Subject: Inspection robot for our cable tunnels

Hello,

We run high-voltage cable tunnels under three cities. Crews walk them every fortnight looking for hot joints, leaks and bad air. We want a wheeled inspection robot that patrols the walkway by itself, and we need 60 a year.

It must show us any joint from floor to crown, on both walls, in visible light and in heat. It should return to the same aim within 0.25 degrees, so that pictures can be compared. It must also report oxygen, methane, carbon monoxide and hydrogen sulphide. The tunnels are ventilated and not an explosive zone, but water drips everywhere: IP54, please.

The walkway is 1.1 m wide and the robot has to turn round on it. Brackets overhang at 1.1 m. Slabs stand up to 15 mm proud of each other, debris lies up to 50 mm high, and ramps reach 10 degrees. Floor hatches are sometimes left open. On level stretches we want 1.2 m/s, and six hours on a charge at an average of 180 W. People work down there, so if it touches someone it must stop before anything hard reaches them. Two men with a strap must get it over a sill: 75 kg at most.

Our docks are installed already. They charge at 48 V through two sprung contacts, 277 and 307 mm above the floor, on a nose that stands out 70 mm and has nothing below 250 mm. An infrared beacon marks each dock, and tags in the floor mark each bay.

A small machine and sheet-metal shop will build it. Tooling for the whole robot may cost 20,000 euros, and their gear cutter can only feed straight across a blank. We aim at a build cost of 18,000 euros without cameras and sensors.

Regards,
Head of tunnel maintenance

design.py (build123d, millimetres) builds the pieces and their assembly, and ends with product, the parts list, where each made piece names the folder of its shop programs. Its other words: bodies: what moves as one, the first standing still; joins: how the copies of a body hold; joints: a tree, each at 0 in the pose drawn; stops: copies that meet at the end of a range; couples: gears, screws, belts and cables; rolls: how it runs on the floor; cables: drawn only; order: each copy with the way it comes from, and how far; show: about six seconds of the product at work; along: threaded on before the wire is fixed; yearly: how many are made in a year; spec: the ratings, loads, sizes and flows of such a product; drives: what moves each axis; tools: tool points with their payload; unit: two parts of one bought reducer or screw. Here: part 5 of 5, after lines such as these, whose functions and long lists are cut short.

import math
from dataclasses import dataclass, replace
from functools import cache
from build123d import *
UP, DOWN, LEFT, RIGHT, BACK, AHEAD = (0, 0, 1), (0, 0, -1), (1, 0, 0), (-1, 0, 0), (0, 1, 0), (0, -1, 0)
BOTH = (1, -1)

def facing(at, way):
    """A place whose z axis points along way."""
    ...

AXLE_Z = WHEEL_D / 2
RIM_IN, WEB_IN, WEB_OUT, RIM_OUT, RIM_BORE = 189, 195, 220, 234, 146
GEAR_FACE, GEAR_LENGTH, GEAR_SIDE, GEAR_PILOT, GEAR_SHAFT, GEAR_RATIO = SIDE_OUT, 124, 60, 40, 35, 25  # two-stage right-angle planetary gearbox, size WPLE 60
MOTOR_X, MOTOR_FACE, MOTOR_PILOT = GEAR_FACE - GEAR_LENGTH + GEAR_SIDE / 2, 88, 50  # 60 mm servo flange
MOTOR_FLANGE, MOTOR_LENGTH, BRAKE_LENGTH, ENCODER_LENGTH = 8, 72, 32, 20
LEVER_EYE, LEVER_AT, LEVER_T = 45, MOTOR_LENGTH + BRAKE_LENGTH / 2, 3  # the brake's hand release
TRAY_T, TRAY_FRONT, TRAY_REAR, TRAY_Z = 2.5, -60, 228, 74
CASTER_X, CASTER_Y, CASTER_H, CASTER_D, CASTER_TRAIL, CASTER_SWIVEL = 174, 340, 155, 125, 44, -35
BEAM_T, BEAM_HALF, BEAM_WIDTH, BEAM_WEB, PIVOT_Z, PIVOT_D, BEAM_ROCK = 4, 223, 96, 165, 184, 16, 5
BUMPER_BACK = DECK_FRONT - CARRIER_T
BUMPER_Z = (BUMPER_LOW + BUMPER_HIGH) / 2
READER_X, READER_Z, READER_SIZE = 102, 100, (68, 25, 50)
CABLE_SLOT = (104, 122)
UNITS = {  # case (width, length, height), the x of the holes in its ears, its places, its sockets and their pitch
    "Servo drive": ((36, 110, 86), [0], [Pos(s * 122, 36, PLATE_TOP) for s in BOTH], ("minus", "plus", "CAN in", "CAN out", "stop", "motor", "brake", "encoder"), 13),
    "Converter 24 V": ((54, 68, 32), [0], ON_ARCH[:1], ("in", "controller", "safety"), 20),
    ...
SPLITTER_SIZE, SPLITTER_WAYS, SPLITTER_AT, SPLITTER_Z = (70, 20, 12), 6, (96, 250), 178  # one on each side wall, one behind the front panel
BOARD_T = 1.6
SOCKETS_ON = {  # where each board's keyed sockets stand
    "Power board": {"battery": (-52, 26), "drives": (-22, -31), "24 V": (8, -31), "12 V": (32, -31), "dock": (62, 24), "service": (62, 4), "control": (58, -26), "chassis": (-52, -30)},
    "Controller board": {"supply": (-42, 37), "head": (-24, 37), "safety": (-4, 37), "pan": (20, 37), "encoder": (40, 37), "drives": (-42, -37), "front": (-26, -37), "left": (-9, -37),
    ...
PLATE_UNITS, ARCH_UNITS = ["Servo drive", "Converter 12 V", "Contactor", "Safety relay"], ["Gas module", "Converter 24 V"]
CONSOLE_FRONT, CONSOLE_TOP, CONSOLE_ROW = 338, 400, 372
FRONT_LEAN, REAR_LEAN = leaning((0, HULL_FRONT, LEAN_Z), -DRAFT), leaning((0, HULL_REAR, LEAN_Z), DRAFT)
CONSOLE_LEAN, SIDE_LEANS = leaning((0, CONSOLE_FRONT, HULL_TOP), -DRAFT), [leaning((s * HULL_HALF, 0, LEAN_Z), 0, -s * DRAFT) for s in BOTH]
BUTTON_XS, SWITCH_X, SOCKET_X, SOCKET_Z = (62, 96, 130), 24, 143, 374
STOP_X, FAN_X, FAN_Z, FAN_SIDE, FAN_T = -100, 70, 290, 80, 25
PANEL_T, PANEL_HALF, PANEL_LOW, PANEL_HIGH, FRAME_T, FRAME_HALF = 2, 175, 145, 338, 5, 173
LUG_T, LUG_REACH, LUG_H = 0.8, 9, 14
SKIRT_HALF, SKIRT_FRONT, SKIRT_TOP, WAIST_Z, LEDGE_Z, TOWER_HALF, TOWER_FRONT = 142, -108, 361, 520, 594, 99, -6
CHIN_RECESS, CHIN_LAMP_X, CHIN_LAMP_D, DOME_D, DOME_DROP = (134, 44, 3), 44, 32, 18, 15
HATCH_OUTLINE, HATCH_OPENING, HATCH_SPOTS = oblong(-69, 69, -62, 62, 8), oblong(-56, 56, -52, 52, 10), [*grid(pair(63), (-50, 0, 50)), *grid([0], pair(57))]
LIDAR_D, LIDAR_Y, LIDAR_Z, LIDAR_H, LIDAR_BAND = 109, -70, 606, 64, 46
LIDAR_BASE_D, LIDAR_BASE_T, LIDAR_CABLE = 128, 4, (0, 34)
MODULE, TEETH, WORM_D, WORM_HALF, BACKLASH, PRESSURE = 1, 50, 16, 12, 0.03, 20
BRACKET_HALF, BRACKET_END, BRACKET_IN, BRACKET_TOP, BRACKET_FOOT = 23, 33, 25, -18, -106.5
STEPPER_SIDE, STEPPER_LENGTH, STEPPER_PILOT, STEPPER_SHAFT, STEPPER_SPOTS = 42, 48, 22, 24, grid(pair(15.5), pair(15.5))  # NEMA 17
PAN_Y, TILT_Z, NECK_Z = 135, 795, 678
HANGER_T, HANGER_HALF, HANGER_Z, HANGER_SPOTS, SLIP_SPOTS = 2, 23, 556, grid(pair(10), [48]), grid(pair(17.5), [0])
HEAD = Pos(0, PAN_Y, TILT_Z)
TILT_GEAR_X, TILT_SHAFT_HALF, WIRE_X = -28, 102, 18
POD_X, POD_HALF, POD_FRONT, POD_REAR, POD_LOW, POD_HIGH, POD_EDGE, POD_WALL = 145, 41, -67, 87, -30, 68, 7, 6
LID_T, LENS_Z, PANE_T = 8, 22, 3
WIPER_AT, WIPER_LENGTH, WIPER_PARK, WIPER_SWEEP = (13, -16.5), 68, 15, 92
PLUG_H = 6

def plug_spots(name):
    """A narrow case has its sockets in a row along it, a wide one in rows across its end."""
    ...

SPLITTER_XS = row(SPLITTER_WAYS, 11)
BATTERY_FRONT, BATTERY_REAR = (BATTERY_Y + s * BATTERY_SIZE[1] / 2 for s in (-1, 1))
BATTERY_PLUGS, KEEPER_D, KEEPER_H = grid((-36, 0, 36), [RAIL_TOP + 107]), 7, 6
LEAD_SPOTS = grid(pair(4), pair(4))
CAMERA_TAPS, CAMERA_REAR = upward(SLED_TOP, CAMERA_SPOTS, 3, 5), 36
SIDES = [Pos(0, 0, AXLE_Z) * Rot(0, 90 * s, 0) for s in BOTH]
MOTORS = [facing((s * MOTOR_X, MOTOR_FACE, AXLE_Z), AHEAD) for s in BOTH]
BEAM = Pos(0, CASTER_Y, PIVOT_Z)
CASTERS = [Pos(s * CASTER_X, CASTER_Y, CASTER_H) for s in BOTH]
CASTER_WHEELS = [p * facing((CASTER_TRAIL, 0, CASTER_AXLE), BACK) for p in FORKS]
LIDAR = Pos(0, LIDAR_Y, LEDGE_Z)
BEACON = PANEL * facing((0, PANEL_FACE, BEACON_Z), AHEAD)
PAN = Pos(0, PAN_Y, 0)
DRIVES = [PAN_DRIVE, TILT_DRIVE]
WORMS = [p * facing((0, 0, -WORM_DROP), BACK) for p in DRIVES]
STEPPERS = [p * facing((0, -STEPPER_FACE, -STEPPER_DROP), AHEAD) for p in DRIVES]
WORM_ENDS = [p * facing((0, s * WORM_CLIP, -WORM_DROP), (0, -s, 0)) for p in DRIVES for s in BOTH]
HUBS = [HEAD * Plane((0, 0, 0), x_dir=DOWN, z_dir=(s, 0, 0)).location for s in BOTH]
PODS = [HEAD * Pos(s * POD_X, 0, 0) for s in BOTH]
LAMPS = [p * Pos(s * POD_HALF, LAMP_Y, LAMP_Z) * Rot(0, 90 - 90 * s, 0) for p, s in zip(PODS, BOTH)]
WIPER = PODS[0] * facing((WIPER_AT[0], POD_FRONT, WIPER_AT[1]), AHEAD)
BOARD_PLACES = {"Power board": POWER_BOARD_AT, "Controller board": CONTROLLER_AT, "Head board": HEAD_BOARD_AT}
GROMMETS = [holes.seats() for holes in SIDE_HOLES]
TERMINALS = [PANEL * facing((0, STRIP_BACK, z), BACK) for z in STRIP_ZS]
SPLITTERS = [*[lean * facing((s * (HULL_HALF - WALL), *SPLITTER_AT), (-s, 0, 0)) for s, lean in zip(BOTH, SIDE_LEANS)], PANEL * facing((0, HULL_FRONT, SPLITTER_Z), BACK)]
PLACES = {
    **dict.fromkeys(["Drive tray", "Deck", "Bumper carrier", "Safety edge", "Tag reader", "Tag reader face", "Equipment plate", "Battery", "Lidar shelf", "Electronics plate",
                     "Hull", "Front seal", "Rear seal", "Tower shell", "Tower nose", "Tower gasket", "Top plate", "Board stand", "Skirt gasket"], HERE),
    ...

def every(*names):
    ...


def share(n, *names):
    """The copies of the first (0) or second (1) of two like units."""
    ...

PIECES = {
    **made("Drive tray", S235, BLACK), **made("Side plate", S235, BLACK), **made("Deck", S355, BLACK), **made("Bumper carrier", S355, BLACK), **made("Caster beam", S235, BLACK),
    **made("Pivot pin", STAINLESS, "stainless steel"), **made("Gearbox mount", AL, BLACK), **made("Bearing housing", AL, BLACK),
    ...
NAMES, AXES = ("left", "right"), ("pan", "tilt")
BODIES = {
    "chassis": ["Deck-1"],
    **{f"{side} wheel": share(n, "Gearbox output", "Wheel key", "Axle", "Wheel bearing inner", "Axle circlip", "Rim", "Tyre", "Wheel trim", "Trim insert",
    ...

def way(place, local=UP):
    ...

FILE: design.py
def hinge(name, parent, body, place, axis=None, **more):
    return {"name": name, "type": "hinge", "on": parent, "moves": body, "at": tuple(place.position), "axis": axis or way(place), **more}


JOINTS = [
    *[hinge(f"{side} drive", "chassis", f"{side} wheel", SIDES[n] * Pos(0, 0, WEB_IN), LEFT) for n, side in enumerate(NAMES)],
    *[hinge(f"{side} motor", "chassis", f"{side} rotor", MOTORS[n]) for n, side in enumerate(NAMES)],
    hinge("rock", "chassis", "beam", BEAM, BACK, range=[-BEAM_ROCK, BEAM_ROCK]),  # has no drive: an uneven floor turns it
    *[hinge(f"{side} swivel", "beam", f"{side} fork", CASTERS[n]) for n, side in enumerate(NAMES)],
    *[hinge(f"{side} caster", f"{side} fork", f"{side} caster wheel", CASTER_WHEELS[n]) for n, side in enumerate(NAMES)],
    hinge("pan", "chassis", "neck", Pos(0, PAN_Y, NECK_Z)),
    hinge("tilt", "neck", "pods", HEAD, LEFT, range=[-90, 90]),  # the controller's range; the stop pin meets its screws just beyond
    *[hinge(f"{axis} worm", parent, f"{axis} worm", WORMS[n]) for n, (axis, parent) in enumerate(zip(AXES, ("chassis", "neck")))],
    *[hinge(f"{axis} motor", parent, f"{axis} rotor", STEPPERS[n], way(WORMS[n])) for n, (axis, parent) in enumerate(zip(AXES, ("chassis", "neck")))],
    hinge("wipe", "pods", "wiper", WIPER, BACK, range=[0, WIPER_SWEEP]),
]


def joined(kind, parts, to):
    """Each of parts with one copy, or evenly with each of several."""
    to = [to] if isinstance(to, str) else to
    return [[part, to[k * len(to) // len(parts)], kind] for k, part in enumerate(parts)]


FENDER_PARTS = ("Drop sensor", "Side sonar", "Air probe", "Vent plug", "Gas port")
FENDER_PADS, HATCH_PADS = every("Screw pad")[:-len(HATCH_SPOTS)], every("Screw pad")[-len(HATCH_SPOTS):]
JOINS = [
    *joined("weld", every("Side plate"), "Drive tray-1"), *joined("weld", every("Side plate", "Drive tray"), "Deck-1"),  # MIG, with closed seams
    # interference fits
    *joined("press", every("Wheel bearing inner"), every("Axle")), *joined("press", every("Wheel bearing outer"), every("Bearing housing")),
    *joined("press", every("Axle seal"), every("Bearing housing")), *joined("press", every("Hub cap"), every("Wheel nut")), *joined("press", every("Pivot bush"), "Caster beam-1"),
    *joined("press", every("Pan bearing outer", "Pan seal"), "Pan housing-1"), *joined("press", every("Tilt bearing outer", "Tilt seal"), "Neck housing-1"),
    *joined("press", every("Worm bearing outer"), every("Worm bracket")), *joined("press", every("Worm bearing inner"), every("Worm")),
    ["Stop pin-1", "Gear hub-2", "press"], ["Access plug-1", "Top plate-1", "press"], *joined("press", every("Dowel"), "Neck base-1"), *joined("press", every("Tilt bearing inner"), "Tilt shaft-1"),
    *joined("press", every("Pan spindle", "Slip ring rotor"), "Slip ring sleeve-1"), *joined("snap", every("Filter cover"), every("Filter frame")),
    *joined("press", every("Pan bearing inner"), "Pan spindle-1"),  # a push fit without interference, held by the shoulder and the locknut
    ["Wiper arm-1", "Wiper shaft-1", "press"],  # pushed onto splines
    # clinched: the sheet flows into an undercut of each
    *joined("press", every("Standoff"), ["Board stand-1", "Electronics plate-1"]), *joined("press", every("Panel stud"), "Front panel-1"),
    *joined("press", every("Clinch nut M4", "Clinch nut M5", "Clinch nut M6"), "Deck-1"), *joined("press", every("Clinch nut M3"), every("Slip ring hanger", "Drive tray")),
    # knurled inserts, melted in with a hot tip
    *joined("press", every("Trim insert"), every("Wheel trim")), *joined("press", every("Hull insert"), every("Insert block")), *joined("press", every("Panel insert"), "Panel frame-1"),
    *joined("clamp", every("Gearbox input"), every("Drive rotor")),
    # structural adhesive
    *joined("glue", every("Left fender", "Right fender", "Panel frame", "Insert block"), "Hull-1"), ["Tower nose-1", "Tower shell-1", "glue"], *joined("glue", every("Tyre"), every("Rim")),
    *[join for parts in (FENDER_PADS, every("Antenna doubler")) for join in joined("glue", parts, every("Left fender", "Right fender"))], *joined("glue", HATCH_PADS, "Tower shell-1"),
    # retaining compound
    *joined("glue", every("Encoder ring"), every("Gear hub")),
    # bedded in silicone, which can be cut to change them
    ["Cable bush-1", "Deck-1", "glue"], ["Tag reader-1", "Drive tray-1", "glue"], *joined("glue", every("Vent plug"), every("Left fender", "Right fender")), ["Camera window-1", "Camera pod-1", "glue"],
    ["Thermal window-1", "Thermal pod-1", "glue"], *joined("glue", every("Dock eye"), "Front panel-1"), *joined("glue", every("Microphone", "Chin lamp", "Dome camera"), "Tower nose-1"),
    ["Contact block-1", "Front panel-1", "glue"], *joined("glue", every("Charging strip"), "Contact block-1"),  # the nuts and screws hold them, and the silicone only seals
    *joined("glue", every("Head lamp"), every("Camera pod", "Thermal pod")),  # the stud holds it; thread sealant seals and locks the stud
    # stuck on with adhesive tape or their own backing
    ["Safety edge-1", "Bumper carrier-1", "glue"], *joined("glue", every("Side seal", "Front seal", "Rear seal"), "Deck-1"), *joined("glue", every("Skirt pad", "Skirt gasket"), "Hull-1"),
    *joined("glue", every("Bus splitter"), every("Hull", "Hull", "Front panel")), ["Hatch gasket-1", "Tower shell-1", "glue"],
    ["Panel gasket-1", "Front panel-1", "glue"], *joined("glue", every("Reflector", "Tower gasket"), "Tower shell-1"), ["Lidar cap-1", "Lidar-1", "glue"],
    # joined by their makers: potted, moulded on and sealed in
    *joined("glue", every("Antenna"), every("Antenna sleeve")), *joined("glue", every("Caster tyre"), every("Caster wheel")), *joined("glue", every("Head lamp lens"), every("Head lamp")),
]


def put(parts, come_from=None, travel=40, **more):
    return {"put": parts, **({"from": come_from, "travel": travel} if come_from else {}), **more}


def group(name, come_from, travel, *steps):
    return [{"group": name, "steps": list(steps)}, put([f"@{name}"], come_from, travel)]


def fit(parts, travel=40, sign=1):
    """Steps that bring copies in along their own axes."""
    ways = {}
    for copy in parts:
        name, _, k = copy.rpartition("-")
        ways.setdefault(tuple(sign * v for v in way(PLACES[name][int(k) - 1])), []).append(copy)
    return [put(alike, come_from, travel) for come_from, alike in ways.items()]


def gear_motor(n):
    return share(n, "Gearbox", "Gearbox output", "Gearbox input", "Drive motor", "Drive rotor", "Drive brake", "Release lever", "Drive encoder", "Motor screw")


def gear_motor_steps(n):
    """Each is lowered through the deck and pushed out through its side plate; the left one stands further out while the right one passes."""
    of, name = lambda *names: share(n, *names), f"{NAMES[n]} gear motor"
    return [{"group": name, "steps": [put(of("Gearbox", "Gearbox output", "Gearbox input")), put(of("Drive motor", "Drive rotor", "Drive brake", "Release lever", "Drive encoder"), BACK), *fit(of("Motor screw"), 20)]},
            put([f"@{name}"], path=[(-47 * BOTH[n], 0, 0), (0, 0, 120)], **({"aside": dict.fromkeys(gear_motor(0), (38, 0, 0))} if n else {}))]


def drive_steps(n):
    """No press passes through balls: the outer bearing goes on the axle first, and the inner one is pressed by both its rings."""
    side, out, of = NAMES[n], way(SIDES[n]), lambda *names: share(n, *names)
    inboard, bearings = way(SIDES[n], DOWN), list(zip(of("Wheel bearing inner"), of("Wheel bearing outer")))
    return [
        put(of("Gearbox mount"), out), *fit(of("Gearbox screw")), *fit(of("Mount screw")),
        *group(f"{side} axle", out, 70, put(of("Bearing housing")), *group(f"{side} axle and bearing", out, 70, put(of("Axle")), put(list(bearings[1]), inboard, 60)),
               put(list(bearings[0]), inboard), put(of("Axle circlip"), inboard), put(of("Axle seal"), out, 60), put(of("Wheel key"), BACK)),
        *fit(of("Housing screw"), 60), *fit(of("Release knob"), 20), put([f"Ring nut M12-{n + 3}"], path=[(0, -15, 0), (0, 0, 80)]),
    ]


def wheel_steps(n):
    out, of = way(SIDES[n]), lambda *names: share(n, *names)
    return [*group(f"{NAMES[n]} wheel", out, 60, put(of("Rim")), put(of("Tyre"), out, 60), *group(f"{NAMES[n]} trim", out, 30, put(of("Wheel trim")), *fit(of("Trim insert"))), *fit(of("Trim screw"))),
            put(of("Wheel washer"), out), put(of("Wheel nut"), out), put(of("Hub cap"), out)]


def worm_steps(n):
    of, along, against = lambda *names: share(n, *names), way(DRIVES[n], BACK), way(DRIVES[n], AHEAD)
    bearings = list(zip(of("Worm bearing inner"), of("Worm bearing outer")))
    return [put(of("Worm bracket")), put(list(bearings[0]), along), put(of("Worm"), against, 90), put(list(bearings[1]), against), put(of("Worm clip"), way(WORM_ENDS[2 * n + 1], AHEAD)),
            *fit(of("Worm washer"), 15), *fit(of("Worm nut"), 15), put(of("Stepper", "Stepper shaft"), path=[way(DRIVES[n], move) for move in ((0, 3, 0), (60, 0, 0))]), *fit(of("Stepper screw")),
            put(of("Worm pulley", "Motor pulley"), against), put(of("Belt"), in_place="wound"),  # the endless belt goes on with its pulleys; the motor's play in its holes tightens it
            *fit(of("Pulley set screw"), 15)]


def encoder_steps(n):
    return [put(share(n, "Encoder head"), way(DRIVES[n], LEFT), 10), *fit(share(n, "Encoder screw"), 15)]


def gear_steps(n, come_from, travel):
    return group(f"{AXES[n]} wheel", come_from, travel, put(share(n, "Gear hub")), *fit(share(n, "Worm wheel"), 15, -1), *fit(share(n, "Worm wheel screw"), 20),
                 *fit(share(n, "Encoder ring") + every("Stop pin") * n, 15))


def pod_steps(n):
    of, out, kind = lambda *names: share(n, *names), way(HUBS[n]), ("Camera", "Thermal")[n]
    wiper = [put(every("Wiper motor", "Wiper shaft"), BACK, 160), put(every("Wiper arm", "Wiper blade"), AHEAD)] if n == 0 else []
    return [*group(f"{kind.lower()} pod", out, 50, put(every(f"{kind} pod")), put(every(f"{kind} window"), AHEAD), put(of("Head lamp", "Head lamp lens"), out),
                   put(of("Pod hub"), way(HUBS[n], DOWN)), *fit(of("Hub screw")), *wiper), *fit(of("Hub set screw"), 20)]


def lid_steps(n):
    """The pods stay open until their leads are drawn through the shaft and plugged."""
    of, camera_name = lambda *names: share(n, *names), ("Zoom camera", "Thermal camera")[n]
    return [put(of("Pod gasket"), BACK), *group(f"{camera_name.lower()} on its lid", BACK, 160, put(of("Pod lid")), put(of("Camera sled"), AHEAD), *fit(of("Sled screw")),
                                                put(every(camera_name), UP), *fit(of("Camera screw"))), *fit(of("Lid screw"))]


def block_steps(k):
    return group(f"insert block {k + 1}", DOWN, 40, put([f"Insert block-{k + 1}"]), *fit([f"Hull insert-{k + 1}"], 15))


def fender_steps(n):
    of, out = lambda *names: share(n, *names), way(SIDE_LEANS[n], (BOTH[n], 0, 0))
    return group(f"{NAMES[n]} fender", out, 30, put([f"{NAMES[n].title()} fender-1"]), *fit(FENDER_PADS[4 * n:4 * n + 4] + of("Antenna doubler"), 10), *fit(of(*FENDER_PARTS, "Antenna mount"), 30),
                 *fit([f"Ring nut M{d}-{n + first}" for d, first in ((12, 1), (16, 1), (18, 1), (22, 5))] + of("Gas port nut"), 22), put(of("Fender cover"), out), *fit(of("Cover screw", "Beak screw")))


def mounted_on_plate(*names, screws=None):
    return [step for name in names for step in (*fit(every(name), 60), *fit(every(screws or f"{name} screw"), 20))]


def two_rings(name, k):
    return [f"{name} inner-{k}", f"{name} outer-{k}"]


def filter_steps(n):
    return [*fit(share(n, "Filter mat"), 15), *fit(share(n, "Filter cover"), 15)]


HEAD_STEPS = [
    put(every("Pan spindle")), *group("neck base", UP, 40, put(every("Neck base")), *fit(every("Dowel"), 15)), *fit(every("Spindle screw")), put(every("Bracket shim"), UP),
    *group("tilt drive", UP, 40, *worm_steps(1), *encoder_steps(1), *fit(every("Stop spacer"), 15), *fit(every("Stop screw"), 20)), *fit(every("Tilt bracket screw")),
    *fit(every("Board spacer")), *mounted_on_plate("Head board"),
    *group("neck", UP, 110, put(every("Neck housing")), *gear_steps(1, DOWN, 140), *group("tilt shaft", RIGHT, 210, put(every("Tilt shaft")), put(two_rings("Tilt bearing", 2), RIGHT, 60)),
           put(two_rings("Tilt bearing", 1), LEFT, 60), *fit(every("Tilt seal"), 50), *fit(share(1, "Gear set screw"), 20)),
    *fit(every("Neck screw")), *pod_steps(0), *pod_steps(1),
    *group("pan base", DOWN, 120, put(every("Pan housing")), put(two_rings("Pan bearing", 1), UP), put(two_rings("Pan bearing", 2), DOWN), put(every("Pan seal"), UP), put(every("Top plate"), UP),
           *fit(every("Pan housing screw", "Access plug"))),
    put(every("Pan locknut"), DOWN, 60), *mounted_on_plate("Mesh cam", screws="Cam screw"), *gear_steps(0, DOWN, 50), *fit(share(0, "Gear set screw"), 20),
    *group("pan drive", AHEAD, 40, *worm_steps(0)), *fit(every("Pan bracket screw"), 60), *encoder_steps(0), put(every("Slip ring sleeve"), DOWN, 15),
    *group("hanger", DOWN, 40, put(every("Slip ring hanger")), *fit(share(0, "Clinch nut M3"), 10)), *fit(every("Hanger screw")), put(every("Slip ring", "Slip ring rotor"), DOWN), *fit(every("Slip ring screw")),
    *lid_steps(0), *lid_steps(1), put(every("Neck gasket"), BACK), put(every("Neck cover"), BACK), *fit(every("Neck cover screw")),
]

ORDER = [
    put(every("Drive tray")), *fit(share(1, "Clinch nut M3"), 10), put(["Side plate-1"], LEFT), put(["Side plate-2"], RIGHT),
    *group("deck", UP, 40, put(every("Deck")), *fit(every("Clinch nut M4", "Clinch nut M5", "Clinch nut M6"), 10)), put(every("Grommet"), AHEAD, 15),
    put(every("Tag reader", "Tag reader face"), AHEAD), *fit(every("Reader screw"), 20), *gear_motor_steps(0), *gear_motor_steps(1), *drive_steps(0), *drive_steps(1),
    put(every("Beam buffer"), DOWN),
    *group("caster beam", DOWN, 80, put(every("Caster beam")), *fit(every("Pivot bush")),
           *[put(share(n, "Caster plate", "Caster fork", "Caster wheel", "Caster tyre"), DOWN) for n in range(2)], *fit(every("Caster bolt")),
           *[put(every("Caster nut")[k::2], path=[(0, 0, -13), (0, 60 * s, 0)]) for k, s in enumerate(BOTH)]),
    put(every("Pivot pin"), BACK, 120), put(every("Pivot circlip"), AHEAD), *wheel_steps(0), *wheel_steps(1),
    put(every("Bumper carrier"), AHEAD), *fit(every("Bumper screw")), put(every("Cable bush"), BACK, 20), put(every("Safety edge"), AHEAD),
    put(["Side seal-1"], LEFT), put(["Side seal-2"], RIGHT), put(every("Front seal"), AHEAD), put(every("Rear seal"), BACK),
    *group("equipment", UP, 60, put(every("Equipment plate")), *group("board stand", UP, 40, put(every("Board stand")), *fit(share(0, "Standoff"), sign=-1)), *fit(every("Stand screw"), 20),
           *mounted_on_plate("Power board"), *mounted_on_plate("Battery rail", screws="Rail screw"), *mounted_on_plate(*PLATE_UNITS), put(every("Tower post"), UP), *fit(every("Post screw"))),
    *fit(every("Plate screw", "Battery keeper")), *mounted_on_plate(*ARCH_UNITS),
    *group("hull", UP, 540, put(every("Hull")), *group("panel frame", way(FRONT_LEAN, BACK), 30, put(every("Panel frame")), *fit(every("Panel insert"), 15)),
           *[step for k in range(len(PLACES["Insert block"])) for step in block_steps(k)], *fit(every("Wall grommet", "Four-way grommet"), 15), *fender_steps(0), *fender_steps(1),
           *fit(every("Sealing washer 16", "Sealing washer 22"), 10), *fit(every("Capped socket", "Rear sonar"), 25), *fit(every("Ring nut M22")[2:4] + every("Ring nut M18")[3:], 20),
           *fit(every("Console button", "Main switch", "Stop button"), 45), *fit(every("Ring nut M16")[2:], 22), *fit(every("Ring nut M22")[:2], 40),
           *fit(share(0, "Filter frame"), 15), *mounted_on_plate("Fan"), *filter_steps(0), *mounted_on_plate("Loudspeaker", screws="Speaker screw"), *fit(every("Bus splitter")[:2], 20),
           put(every("Skirt gasket"), UP), *fit(every("Skirt pad"), 10)),
    *fit(every("Hull screw")), *[put(share(n, "Antenna sleeve", "Antenna"), UP) for n in range(2)],
    *group("shelf", AHEAD, 60, put(every("Lidar shelf")), *mounted_on_plate("Computer", "Ethernet switch", "Fuse box")), *fit(every("Shelf screw")),
    *group("rack", BACK, 60, put(every("Electronics plate")), *fit(share(1, "Standoff"), sign=-1), *mounted_on_plate("Controller board", "Radio")), *fit(every("Rack screw")),
    *group("tower", UP, 330, put(every("Tower shell")), *group("nose", AHEAD, 120, put(every("Tower nose")), *fit(every("Microphone", "Chin lamp", "Dome camera"), 30)),
           *fit(every("Reflector") + HATCH_PADS + every("Hatch gasket"), 15), *fit(share(1, "Filter frame"), 15), *fit(every("Outlet screw"), 15), *fit(every("Outlet nut"), 10), *filter_steps(1),
           put(every("Tower gasket"), UP)), *fit(every("Skirt screw")),
    *group("lidar", UP, 40, put(every("Lidar base")), put(every("Lidar", "Lidar window"), UP), *fit(every("Lidar screw"))), *fit(every("Lidar base screw")), put(every("Lidar cap"), UP),
    *group("head", UP, 150, *HEAD_STEPS), *fit(every("Top plate screw")), put(every("Shade spacer"), UP), put(every("Sunshade"), UP), *fit(every("Shade screw")),
    *mounted_on_plate("Tower hatch", screws="Hatch screw"),  # after the head's and the lidar's leads are plugged through it
    put(every("Battery"), AHEAD, 470), put(every("Battery screw"), path=[(0, 0, 20), (0, -300, 0)]),
    *group("front panel", way(BEACON), 40, put(every("Front panel")), *fit(every("Panel stud"), sign=-1), put(every("Contact block"), way(BEACON, DOWN)), *fit(every("Block nut", "Charging strip")),
           *fit(every("Ring terminal")), *fit(every("Strip washer")), *fit(every("Strip screw", "Terminal screw")), put(every("Panel gasket"), way(BEACON, DOWN)),
           *fit(every("Sealing washer 18", "Sealing washer 24"), 10), *[step for n in range(2) for step in fit(share(n, "Front sonar", "Sonar bezel"))], *fit(every("Beacon sensor", "Beacon hood")),
           *fit(every("Dock eye"), sign=-1), *fit([*every("Ring nut M24"), "Ring nut M18-3", "Bus splitter-3"], 30)),
    *fit(every("Panel screw")),
]

# Electrics
# 48 V: battery (30 A fuse), main switch, power board. Its 58 V blade fuses feed the contactor and both servo drives (20 A) and the two converters (5 A each).
#   Charging strips and left service socket each charge through an ideal diode and a 15 A fuse (10 A, 2.5 mm2), so the battery can't make them live; the charger ends the charge.
#   The controller reads both inlets' voltage, which shows the dock, and a diode that has failed.
# 24 V, 6 A: safety relay, both drives' logic (0.15 A each), controller board, and through the slip ring the head board (2 A). Each of the two boards makes its own 12 V, 5 V and 3.3 V.
# 24 V behind the safety relay: its instant contacts feed the pan, tilt and wiper motors; its delayed ones the contactor's coil and both drives' brake outputs.
# 12 V, 8 A: fuse box, with 5 A for the computer and its loudspeaker, and 2 A each for Ethernet switch, radio, lidar and dome camera.
# Each servo drive (15 A peak, on CAN) has a cable each to its motor, brake and encoder, and its own stop lead from the safety relay.
#   That lead has five cores: minus, quick stop, brake supply, reversing signal, and unswitched 24 V from the relay's supply terminal for the drive's logic,
#   so that CAN, encoder and reversing signal stay alive while the contactor is open.
# Braking: 230 N at the floor would lift the casters, on the level or on a ramp. So no stop is harder than 10 N m a wheel, 185 N: that is the drives' limit in braking and reversing,
#   and all that the brakes give (0.4 N m x 25) when the supply fails. They hold the robot on 17 degrees. Two knobs behind the tray release them, to roll it away.
# The stop button and the safety edge open the safety relay: the head's motors lose their supply and the drives brake; 0.6 s later the contactor drops and the brakes close.
#   The first console button resets it. After a touch of the edge alone, the controller may have the edge muted for 3 s, while both drives signal that they are reversing.
#   Lidar and sonars slow the robot to 0.3 m/s within a metre of anything in its path; the drives brake within 30 ms of the edge's switching, and it stops within the edge's overtravel.
#   Downhill, by the gyro's pitch, the limits are 0.2 m/s there and 0.9 m/s elsewhere. It keeps to the lower limit when lidar or a sonar is out, or in reverse, watched by the rear sonars.
# Main switch and contactor break the plus, with a minus wire beside them; each charging strip has one wire; every other cable has both poles as cores.
# Controller board: pan stepper driver and encoder input, chin lamps, fan, two buttons, the safety relay's state, and RS-485 with 12 V to gas module, tag reader and
#   three splitters, which serve sonars, drop, dock and air sensors.
# Head board: tilt stepper driver and encoder input, wiper, head lamps and the cameras' 12 V. Their Ethernet runs through the slip ring to the switch.
# On these two boards each pin-out has a JST plug of its own series and number of ways, so that only leads which may be swapped fit each other's sockets.
#   Controller: supply XH 2, CAN XH 3, RS-485 XH 4, head XH 5, safety relay VH 4, fan PH 2, power board PH 3, lamps PH 4, encoder PH 5, stepper PH 6, buttons ZH 4.
#   Head: CAN XH 2, supply XH 3, wiper PH 3, lamps PH 4, encoder PH 5, stepper PH 6, cameras ZH 4.
# Each lead ends in a keyed plug, with a loop of slack at head, lidar and front panel, and is tied to the posts and plates. Those that pass the spindle or the tilt shaft have
#   plugs under 11.5 mm across (XH to three ways, PH and ZH to four, GH for the cameras' Ethernet). Plugs, loops and ties are left out

BEND = 3.3  # a cable's bend radius, in diameters
TRUNK_X, TRUNK_Z, LANE = 150, 290, 6


def cable(d, start, *rest, body="chassis", finish="black rubber"):
    """From a terminal over corners to a terminal; a terminal's z axis is the way that the cable leaves it. A name among the corners changes the body."""
    *via, end = rest
    corners, bodies = [], []
    for point in (start.position, (start * Pos(0, 0, 4.5 * d)).position, *via, (end * Pos(0, 0, 4.5 * d)).position, end.position):
        if isinstance(point, str):
            body = point
        else:
            corners.append(Vector(point))
            bodies.append(body)
    through = [[bodies[0], corners[0], (corners[1] - corners[0]).normalized()]]
    for before, point, after, owner in zip(corners, corners[1:], corners[2:], bodies[1:]):
        into, out = (point - before).normalized(), (after - point).normalized()
        back = BEND * d * math.tan(math.radians(into.get_angle(out)) / 2)
        through += [[owner, point - into * back, into], [owner, point + out * back, out]] if back > 1 else [[owner, point, out]]
    through.append([bodies[-1], corners[-1], through[-1][2]])
    return {"d": d, "finish": finish, "through": [[owner, [round(v, 2) for v in at], [round(v, 3) for v in heading]] for owner, at, heading in through]}


def plug(name, which, copy=0):
    return UNITS[name][2][copy] * Pos(*plug_spots(name)[which], UNITS[name][0][2] + PLUG_H)


def splitter(n, k):
    return SPLITTERS[n] * Pos(SPLITTER_XS[k], 0, SPLITTER_SIZE[2] + PLUG_H)


def socket(board_name, name):
    return BOARD_PLACES[board_name] * Pos(*SOCKETS_ON[board_name][name], BOARD_T)


def tail(name, copy, length):
    """The lead at the back of a panel part."""
    return PLACES[name][copy] * Pos(0, 0, -length) * Rot(180, 0, 0)


def riser(side, lane, x=TRUNK_X):
    """Down the tower, between the posts, and out over the battery to a side of the hull."""
    y = 136 - LANE * lane
    return [(side * 52, y, 372), (side * 100, y, 335), (side * x, y, TRUNK_Z + 30 - 4 * lane)]


def trunk(side, lane, y, x=TRUNK_X):
    return [*riser(side, lane, x), (side * x, y, TRUNK_Z + 30 - 4 * lane)]


def power(name):
    return socket("Power board", name)


def control(name):
    return socket("Controller board", name)


def head(name):
    return socket("Head board", name)


def in_head(*points):
    return [point if isinstance(point, str) else (HEAD * Pos(*point)).position for point in points]


def through(grommet, spot=(0, 0)):
    """Two corners that lead a cable straight out through a grommet."""
    return [(grommet * Pos(*spot, z)).position for z in (-20, 17)]


def drive_cables(n):
    s, leads = BOTH[n], []
    for k, (name, d, along) in enumerate((("motor", 6, (MOTOR_FLANGE + MOTOR_LENGTH) / 2), ("brake", 4, LEVER_AT), ("encoder", 4, MOTOR_LENGTH + BRAKE_LENGTH + ENCODER_LENGTH / 2))):
        x, y, z = s * (CABLE_SLOT[0] + 6 - 6 * k), CABLE_SLOT[1] - 2 + 5 * k, AXLE_Z + GEAR_SIDE / 2 + 3
        leads.append(cable(d, plug("Servo drive", name, n), (x, y, 274 - 8 * bool(k)), (x, y, 118), facing((s * (MOTOR_X + 8), MOTOR_FACE + along, z), (s, 0, 0)), finish="orange rubber"))
    lever = PLACES["Release lever"][n] * facing((LEVER_EYE, 0, -LEVER_AT - LEVER_T), DOWN)
    return [*leads, cable(2, tail("Release knob", n, 14), lever, finish="steel")]  # the last is the release's wire rod


def sensor_cables(n):
    s, side, (front, middle, rear), ways = BOTH[n], NAMES[n], GROMMETS[n], LEAD_SPOTS
    return [
        cable(3, splitter(2, 5 * (1 - n)), (s * 70, -126, 204), tail("Front sonar", n, 24)),
        cable(3, splitter(2, 4 - 3 * n), (s * 60, -122, 262), tail("Dock eye", n, PANEL_T + 12)),
        cable(3, control(side), *riser(s, 2), splitter(n, 2)),
        cable(3, splitter(n, 0), (s * 152, 30, 262), *through(front), tail("Drop sensor", n, 22)),
        cable(3, splitter(n, 3), (s * 150, 140, 222), *through(middle, ways[0]), tail("Side sonar", n, 22)),
        cable(3, splitter(n, 4), (s * 150, 150, 228), *through(middle, ways[2]), tail("Air probe", n, 24)),
        cable(3, splitter(n, 5), (s * 156, 160, 244), (s * 150, 330, 244), tail("Rear sonar", n, 22)),
        *[cable(3, plug("Gas module", f"{side} {flow}"), (s * 152, 300, 290 - 5 * k), (s * 160, 200, 262), *through(middle, ways[1 + 2 * k]), tail("Gas port", 2 * n + k, 13), finish="clear")
          for k, flow in enumerate(("in", "out"))],  # no cables, but the pump's intake and exhaust tubes
        cable(3, control("lamps") * Pos(0, 2.5 * s, 0), (40, 80, 546), (30 * s, 40, 550), (36 * s, -60, 544), (s * CHIN_LAMP_X, -92, 533), tail("Chin lamp", n, 16)),
        cable(3, plug("Computer", side), (s * 20, -70, 450), (s * 44, -76, 534), (s * 46, -116, 536), tail("Microphone", n, 14)),
        cable(3, plug("Radio", side), (s * 60, 228, 380), (s * 95, 238, 320), (s * 150, 348, 272), *through(rear), tail("Antenna mount", n, 16)),
    ]


def pod_cables(n):
    s = BOTH[n]

    def through_shaft(y, z):
        x = WIRE_X + 4 * s
        return in_head((x, 30, -66), (x, -40, -54), "pods", (x, y, -26), (x, y, z), (s * (POD_X - POD_HALF + 9.5), y, z))

    camera_plug = PODS[n] * facing((0, CAMERA_REAR + 4, LENS_Z), BACK)
    behind_camera = in_head((s * 114, 24, 10), (s * 116, 58, LENS_Z))
    lamp = LAMPS[n] * facing((-9, 0, 0), RIGHT)
    return [
        cable(2, PAN * Pos(2, 2 * s, HANGER_Z + 20), *in_head((2, 2 * s, -84)), *through_shaft(2.5, 2), *behind_camera, camera_plug, body="neck", finish="blue rubber"),
        cable(1.6, head("cameras") * Pos(0, 2.5 * s, 0), *through_shaft(2.5, -2), *behind_camera, camera_plug * Pos(5, 0, 0), body="neck"),
        cable(1.6, head("lamps") * Pos(0, 2.5 * s, 0), *through_shaft(0, 3), *in_head((s * 114, 12, 56), (s * 173, 12, 56), (s * 174, 4, 36)), lamp, body="neck"),
        *[cable(1.6, head("wiper"), *through_shaft(-2, -2), *in_head((116, -5, -17)), tail("Wiper motor", 0, 42), body="neck")] * (n == 0),
    ]


BATTERY_DATA, BATTERY_MINUS, BATTERY_PLUS = (facing((x, BATTERY_FRONT - PLUG_H, z), AHEAD) for x, z in BATTERY_PLUGS)
STEPPER_PLUGS = [p * facing((STEPPER_SIDE / 2 + 6, 0, 6.5 - STEPPER_LENGTH), LEFT) for p in STEPPERS]
ENCODER_PLUGS = [p * facing((BRACKET_HALF + 4, 0, -34), LEFT) for p in DRIVES]
SLIP_LEADS = tail("Slip ring", 0, 28)
LIDAR_LEAD = LIDAR * facing((*LIDAR_CABLE, LIDAR_Z - LEDGE_Z), DOWN)
RED, BLUE = {"finish": "red rubber"}, {"finish": "blue rubber"}

CABLES = [
    # 48 V
    cable(6, BATTERY_MINUS, (40, -52, 235), power("battery") * Pos(-4, 0, 0)),
    cable(6, BATTERY_PLUS, (100, -24, 300), (104, 250, 312), tail("Main switch", 0, 40) * Pos(5, 0, 0), **RED),
    cable(6, tail("Main switch", 0, 40) * Pos(-5, 0, 0), (112, 270, 322), (112, 0, 322), (84, -30, 260), power("battery") * Pos(4, 0, 0), **RED),
    cable(5, power("drives") * Pos(0, -4, 0), (96, -50, 270), plug("Servo drive", "minus", 0)),
    cable(5, power("drives") * Pos(0, -4, 0), (84, -70, 332), (-122, -40, 332), plug("Servo drive", "minus", 1)),
    cable(3, power("chassis"), (104, -126, 200), (144, -128, 200), PLACES["Plate screw"][0] * Pos(0, 0, 5), finish="green rubber"),  # ties the chassis to the minus
    cable(6, power("drives") * Pos(0, 4, 0), (88, -60, 256), (104, -22, 288), (156, 0, 284), (156, 150, 276), plug("Contactor", "in"), **RED),
    cable(5, plug("Contactor", "left"), (140, 150, 288), (140, 40, 288), plug("Servo drive", "plus", 0), **RED),
    cable(5, plug("Contactor", "right"), (100, 285, 262), (-150, 285, 282), (-150, 30, 282), plug("Servo drive", "plus", 1), **RED),
    cable(4, power("24 V"), (98, -24, 296), (164, -10, 296), (164, 280, 292), plug("Converter 24 V", "in"), **RED),
    cable(4, power("12 V"), (84, -90, 333), (-100, -90, 333), plug("Converter 12 V", "in"), **RED),
    *[cable(3, terminal * Pos(LUG_REACH, 0, LUG_H), (70, -90, 296), power("dock") * Pos(2.5 * s, 0, 0), **RED) for s, terminal in zip(BOTH, TERMINALS)],
    cable(6, tail("Capped socket", 0, 22), (143, 386, 325), (165, 300, 308), (165, 0, 308), (92, -24, 312), power("service"), **RED),
    # 24 V and the stop circuit
    cable(4, plug("Converter 24 V", "controller"), (110, 270, 300), *riser(1, 0)[1::-1], control("supply")),
    cable(4, plug("Converter 24 V", "safety"), (0, 290, 290), (-90, 280, 275), plug("Safety relay", "supply")),
    cable(3, plug("Safety relay", "contactor"), (-100, 280, 255), (100, 280, 240), plug("Contactor", "coil")),
    cable(4, plug("Safety relay", "left"), (-100, 200, 314), (100, 200, 314), (126, 70, 296), plug("Servo drive", "stop", 0)),
    cable(4, plug("Safety relay", "right"), (-135, 120, 268), plug("Servo drive", "stop", 1)),
    cable(4, plug("Safety relay", "controller"), *riser(-1, 1)[1::-1], control("safety")),
    cable(3, plug("Safety relay", "stop"), (-140, 260, 300), (-140, 345, 325), tail("Stop button", 0, 40)),
    cable(3, plug("Safety relay", "reset"), (-100, 280, 320), (BUTTON_XS[0], CONSOLE_ROW - 14, 332), tail("Console button", 0, 24)),
    cable(3, plug("Safety relay", "edge"), (-97, 112, 255), (-97, 112, 143), (-104, -44, 143), (0, -42, 131 + 10), (0, -52, BUMPER_Z), facing((0, BUMPER_BACK, BUMPER_Z), BACK)),
    # 12 V
    cable(5, plug("Converter 12 V", "out"), (-130, -50, 290), *trunk(-1, 7, 20)[::-1], (-58, 94, 500), plug("Fuse box", "in")),
    cable(4, plug("Fuse box", "computer"), (-24, 70, 552), (-24, -56, 552), (-45, -58, 480), plug("Computer", "supply")),
    cable(3, plug("Fuse box", "switch"), plug("Ethernet switch", "supply")),
    cable(3, plug("Fuse box", "radio"), (-6, 120, 500), (-6, 205, 500), plug("Radio", "supply")),
    cable(3, plug("Fuse box", "lidar"), (4, 66, 552), (-3, 5, 552), LIDAR_LEAD * Pos(-3, 0, 0)),
    cable(3, plug("Fuse box", "dome"), (18, 66, 548), (16, -55, 548), (-3, -88, 512), tail("Dome camera", 0, 12) * Pos(-4, 0, 0)),
    # Ethernet and CAN
    cable(4, plug("Ethernet switch", "lidar"), (-12, 80, 552), (-8, 5, 552), LIDAR_LEAD * Pos(2, 0, 0), **BLUE),
    cable(3, plug("Ethernet switch", "dome"), (34, 76, 548), (10, 10, 548), (10, -55, 548), (0, -88, 513), tail("Dome camera", 0, 12), **BLUE),
    cable(4, plug("Ethernet switch", "computer"), (40, 80, 345), (43, -55, 345), plug("Computer", "Ethernet"), **BLUE),
    cable(4, plug("Ethernet switch", "radio"), (10, 120, 500), (10, 205, 500), plug("Radio", "Ethernet"), **BLUE),
    cable(4, plug("Ethernet switch", "service"), *trunk(-1, 8, 300, 165), (-143, 378, 325), tail("Capped socket", 1, 22), **BLUE),
    *[cable(3, plug("Ethernet switch", name), SLIP_LEADS * Pos(4 * s, 3, 0), **BLUE) for s, name in zip(BOTH, ("zoom", "thermal"))],
    cable(4, control("head"), SLIP_LEADS * Pos(0, -4, 0)),
    cable(3, control("computer"), (-40, 100, 350), (-20, -50, 350), plug("Computer", "CAN")),
    cable(4, control("drives"), *trunk(-1, 0, 70), plug("Servo drive", "CAN in", 1)),
    cable(4, plug("Servo drive", "CAN out", 1), (-112, -8, 331), (112, -8, 331), plug("Servo drive", "CAN in", 0)),
    cable(3, control("power"), *trunk(1, 5, -10), (100, -30, 326), power("control")),
    cable(3, control("battery"), (-40, 80, 350), (-36, -12, 335), BATTERY_DATA),
    # motors and sensors
    *drive_cables(0), *drive_cables(1), *sensor_cables(0), *sensor_cables(1),

    cable(3, control("front"), *trunk(-1, 3, -70), (-90, -110, 240), (-10, -105, 200), splitter(2, 2)),
    cable(3, splitter(2, 3), tail("Beacon sensor", 0, 22)),
    cable(3, control("floor"), (52, 112, 372), (97, 112, 335), (97, 112, 143), (READER_X, -38, 143), facing((READER_X, TRAY_FRONT, READER_Z), BACK)),
    cable(3, control("gas"), (-40, 150, 345), (-60, 280, 330), plug("Gas module", "bus")),
    cable(3, control("fan"), *trunk(1, 1, 300), PLACES["Fan"][0] * facing((FAN_SIDE / 2, 17, FAN_T - 5), LEFT)),
    cable(3, plug("Computer", "speaker"), (-30, -50, 345), (-50, 250, 326), (-70, 350, 312), PLACES["Loudspeaker"][0] * Pos(0, 0, FAN_T)),
    *[cable(3, control("buttons") * Pos(2.5 * s, 0, 0), *trunk(1, 0, 280), (BUTTON_XS[k], CONSOLE_ROW - 14, 332), tail("Console button", k, 24)) for k, s in enumerate(BOTH, 1)],
    cable(4, control("pan"), STEPPER_PLUGS[0]),
    cable(3, control("encoder"), ENCODER_PLUGS[0]),
    # in the head
    cable(3, PAN * Pos(-1, 0, HANGER_Z + 20), *in_head((-1, 0, -112), (4, 8, -90), (14, 26, -72)), head("supply"), body="neck"),
    cable(1.6, PAN * Pos(-2, 3, HANGER_Z + 20), *in_head((-2, 3, -112), (3, 12, -88), (20, 30, -76)), head("bus"), body="neck"),
    cable(3, head("tilt"), *in_head((40, 0, -70)), STEPPER_PLUGS[1], body="neck"),
    cable(2, head("encoder"), *in_head((15, -20, -50)), ENCODER_PLUGS[1], body="neck"),
    *pod_cables(0), *pod_cables(1),
]

product = {
    "name": "Wheeled utility tunnel inspection robot",
    "yearly": 60,
    "pieces": PIECES,
    "bodies": BODIES,
    "joins": JOINS,
    "joints": JOINTS,
    "stops": [{"joint": "rock", "at": s * BEAM_ROCK, "between": ["Caster beam-1", f"Beam buffer-{k}"]} for s, k in ((-1, 1), (1, 2))],
    "couples": [
        *[{"follows": f"{side} motor", "drive": f"{side} drive", "ratio": GEAR_RATIO * BOTH[n], "between": share(n, "Gearbox input", "Gearbox output"), "unit": True} for n, side in enumerate(NAMES)],
        *[{"follows": f"{axis} worm", "drive": axis, "ratio": TEETH * BOTH[n], "between": share(n, "Worm", "Worm wheel")} for n, axis in enumerate(AXES)],
        *[{"follows": f"{axis} motor", "drive": f"{axis} worm", "between": share(n, "Motor pulley", "Worm pulley"), "belt": f"Belt-{n + 1}"} for n, axis in enumerate(AXES)],
    ],
    "drives": [
        *[{"joint": f"{side} drive", "by": share(n, "Drive motor", "Drive rotor"), "rated": 14, "peak": 30, "speed": 720, "brake": True} for n, side in enumerate(NAMES)],
        *[{"joint": axis, "by": share(n, "Stepper", "Stepper shaft"), "rated": 4, "peak": 6, "speed": (60, 40)[n]} for n, axis in enumerate(AXES)],
        {"joint": "wipe", "by": every("Wiper motor", "Wiper shaft"), "rated": 0.15, "peak": 0.3, "speed": 120},
    ],
    "tools": [{"on": "Camera pod-1", "at": tuple((PODS[0] * Pos(0, POD_FRONT, LENS_Z)).position), "payload_kg": 0}],
    "rolls": {"along": AHEAD, "wheels": [[f"{side} drive", f"Tyre-{n + 1}"] for n, side in enumerate(NAMES)]},
    "cables": CABLES,
    "order": ORDER,
    "show": [
        {"move": {"left swivel": 90 - CASTER_SWIVEL, "right swivel": 90 - CASTER_SWIVEL, "roll": 120}, "seconds": 0.8},
        {"move": {"roll": 700, "left caster": 530, "right caster": 530}, "seconds": 1.4},
        {"move": {"pan": 90, "tilt": -35}, "seconds": 1.2},
        {"move": {"pan": -90, "tilt": 25}, "seconds": 1.6},
        {"move": {"pan": 0, "tilt": -70, "wipe": WIPER_SWEEP}, "seconds": 1},
        {"move": {"tilt": 0, "wipe": 0}, "seconds": 0.8},
    ],
    "spec": {"grams": 64000, "volts": 48, "watts": 180, "run_hours": 6, "ip": 54},
}
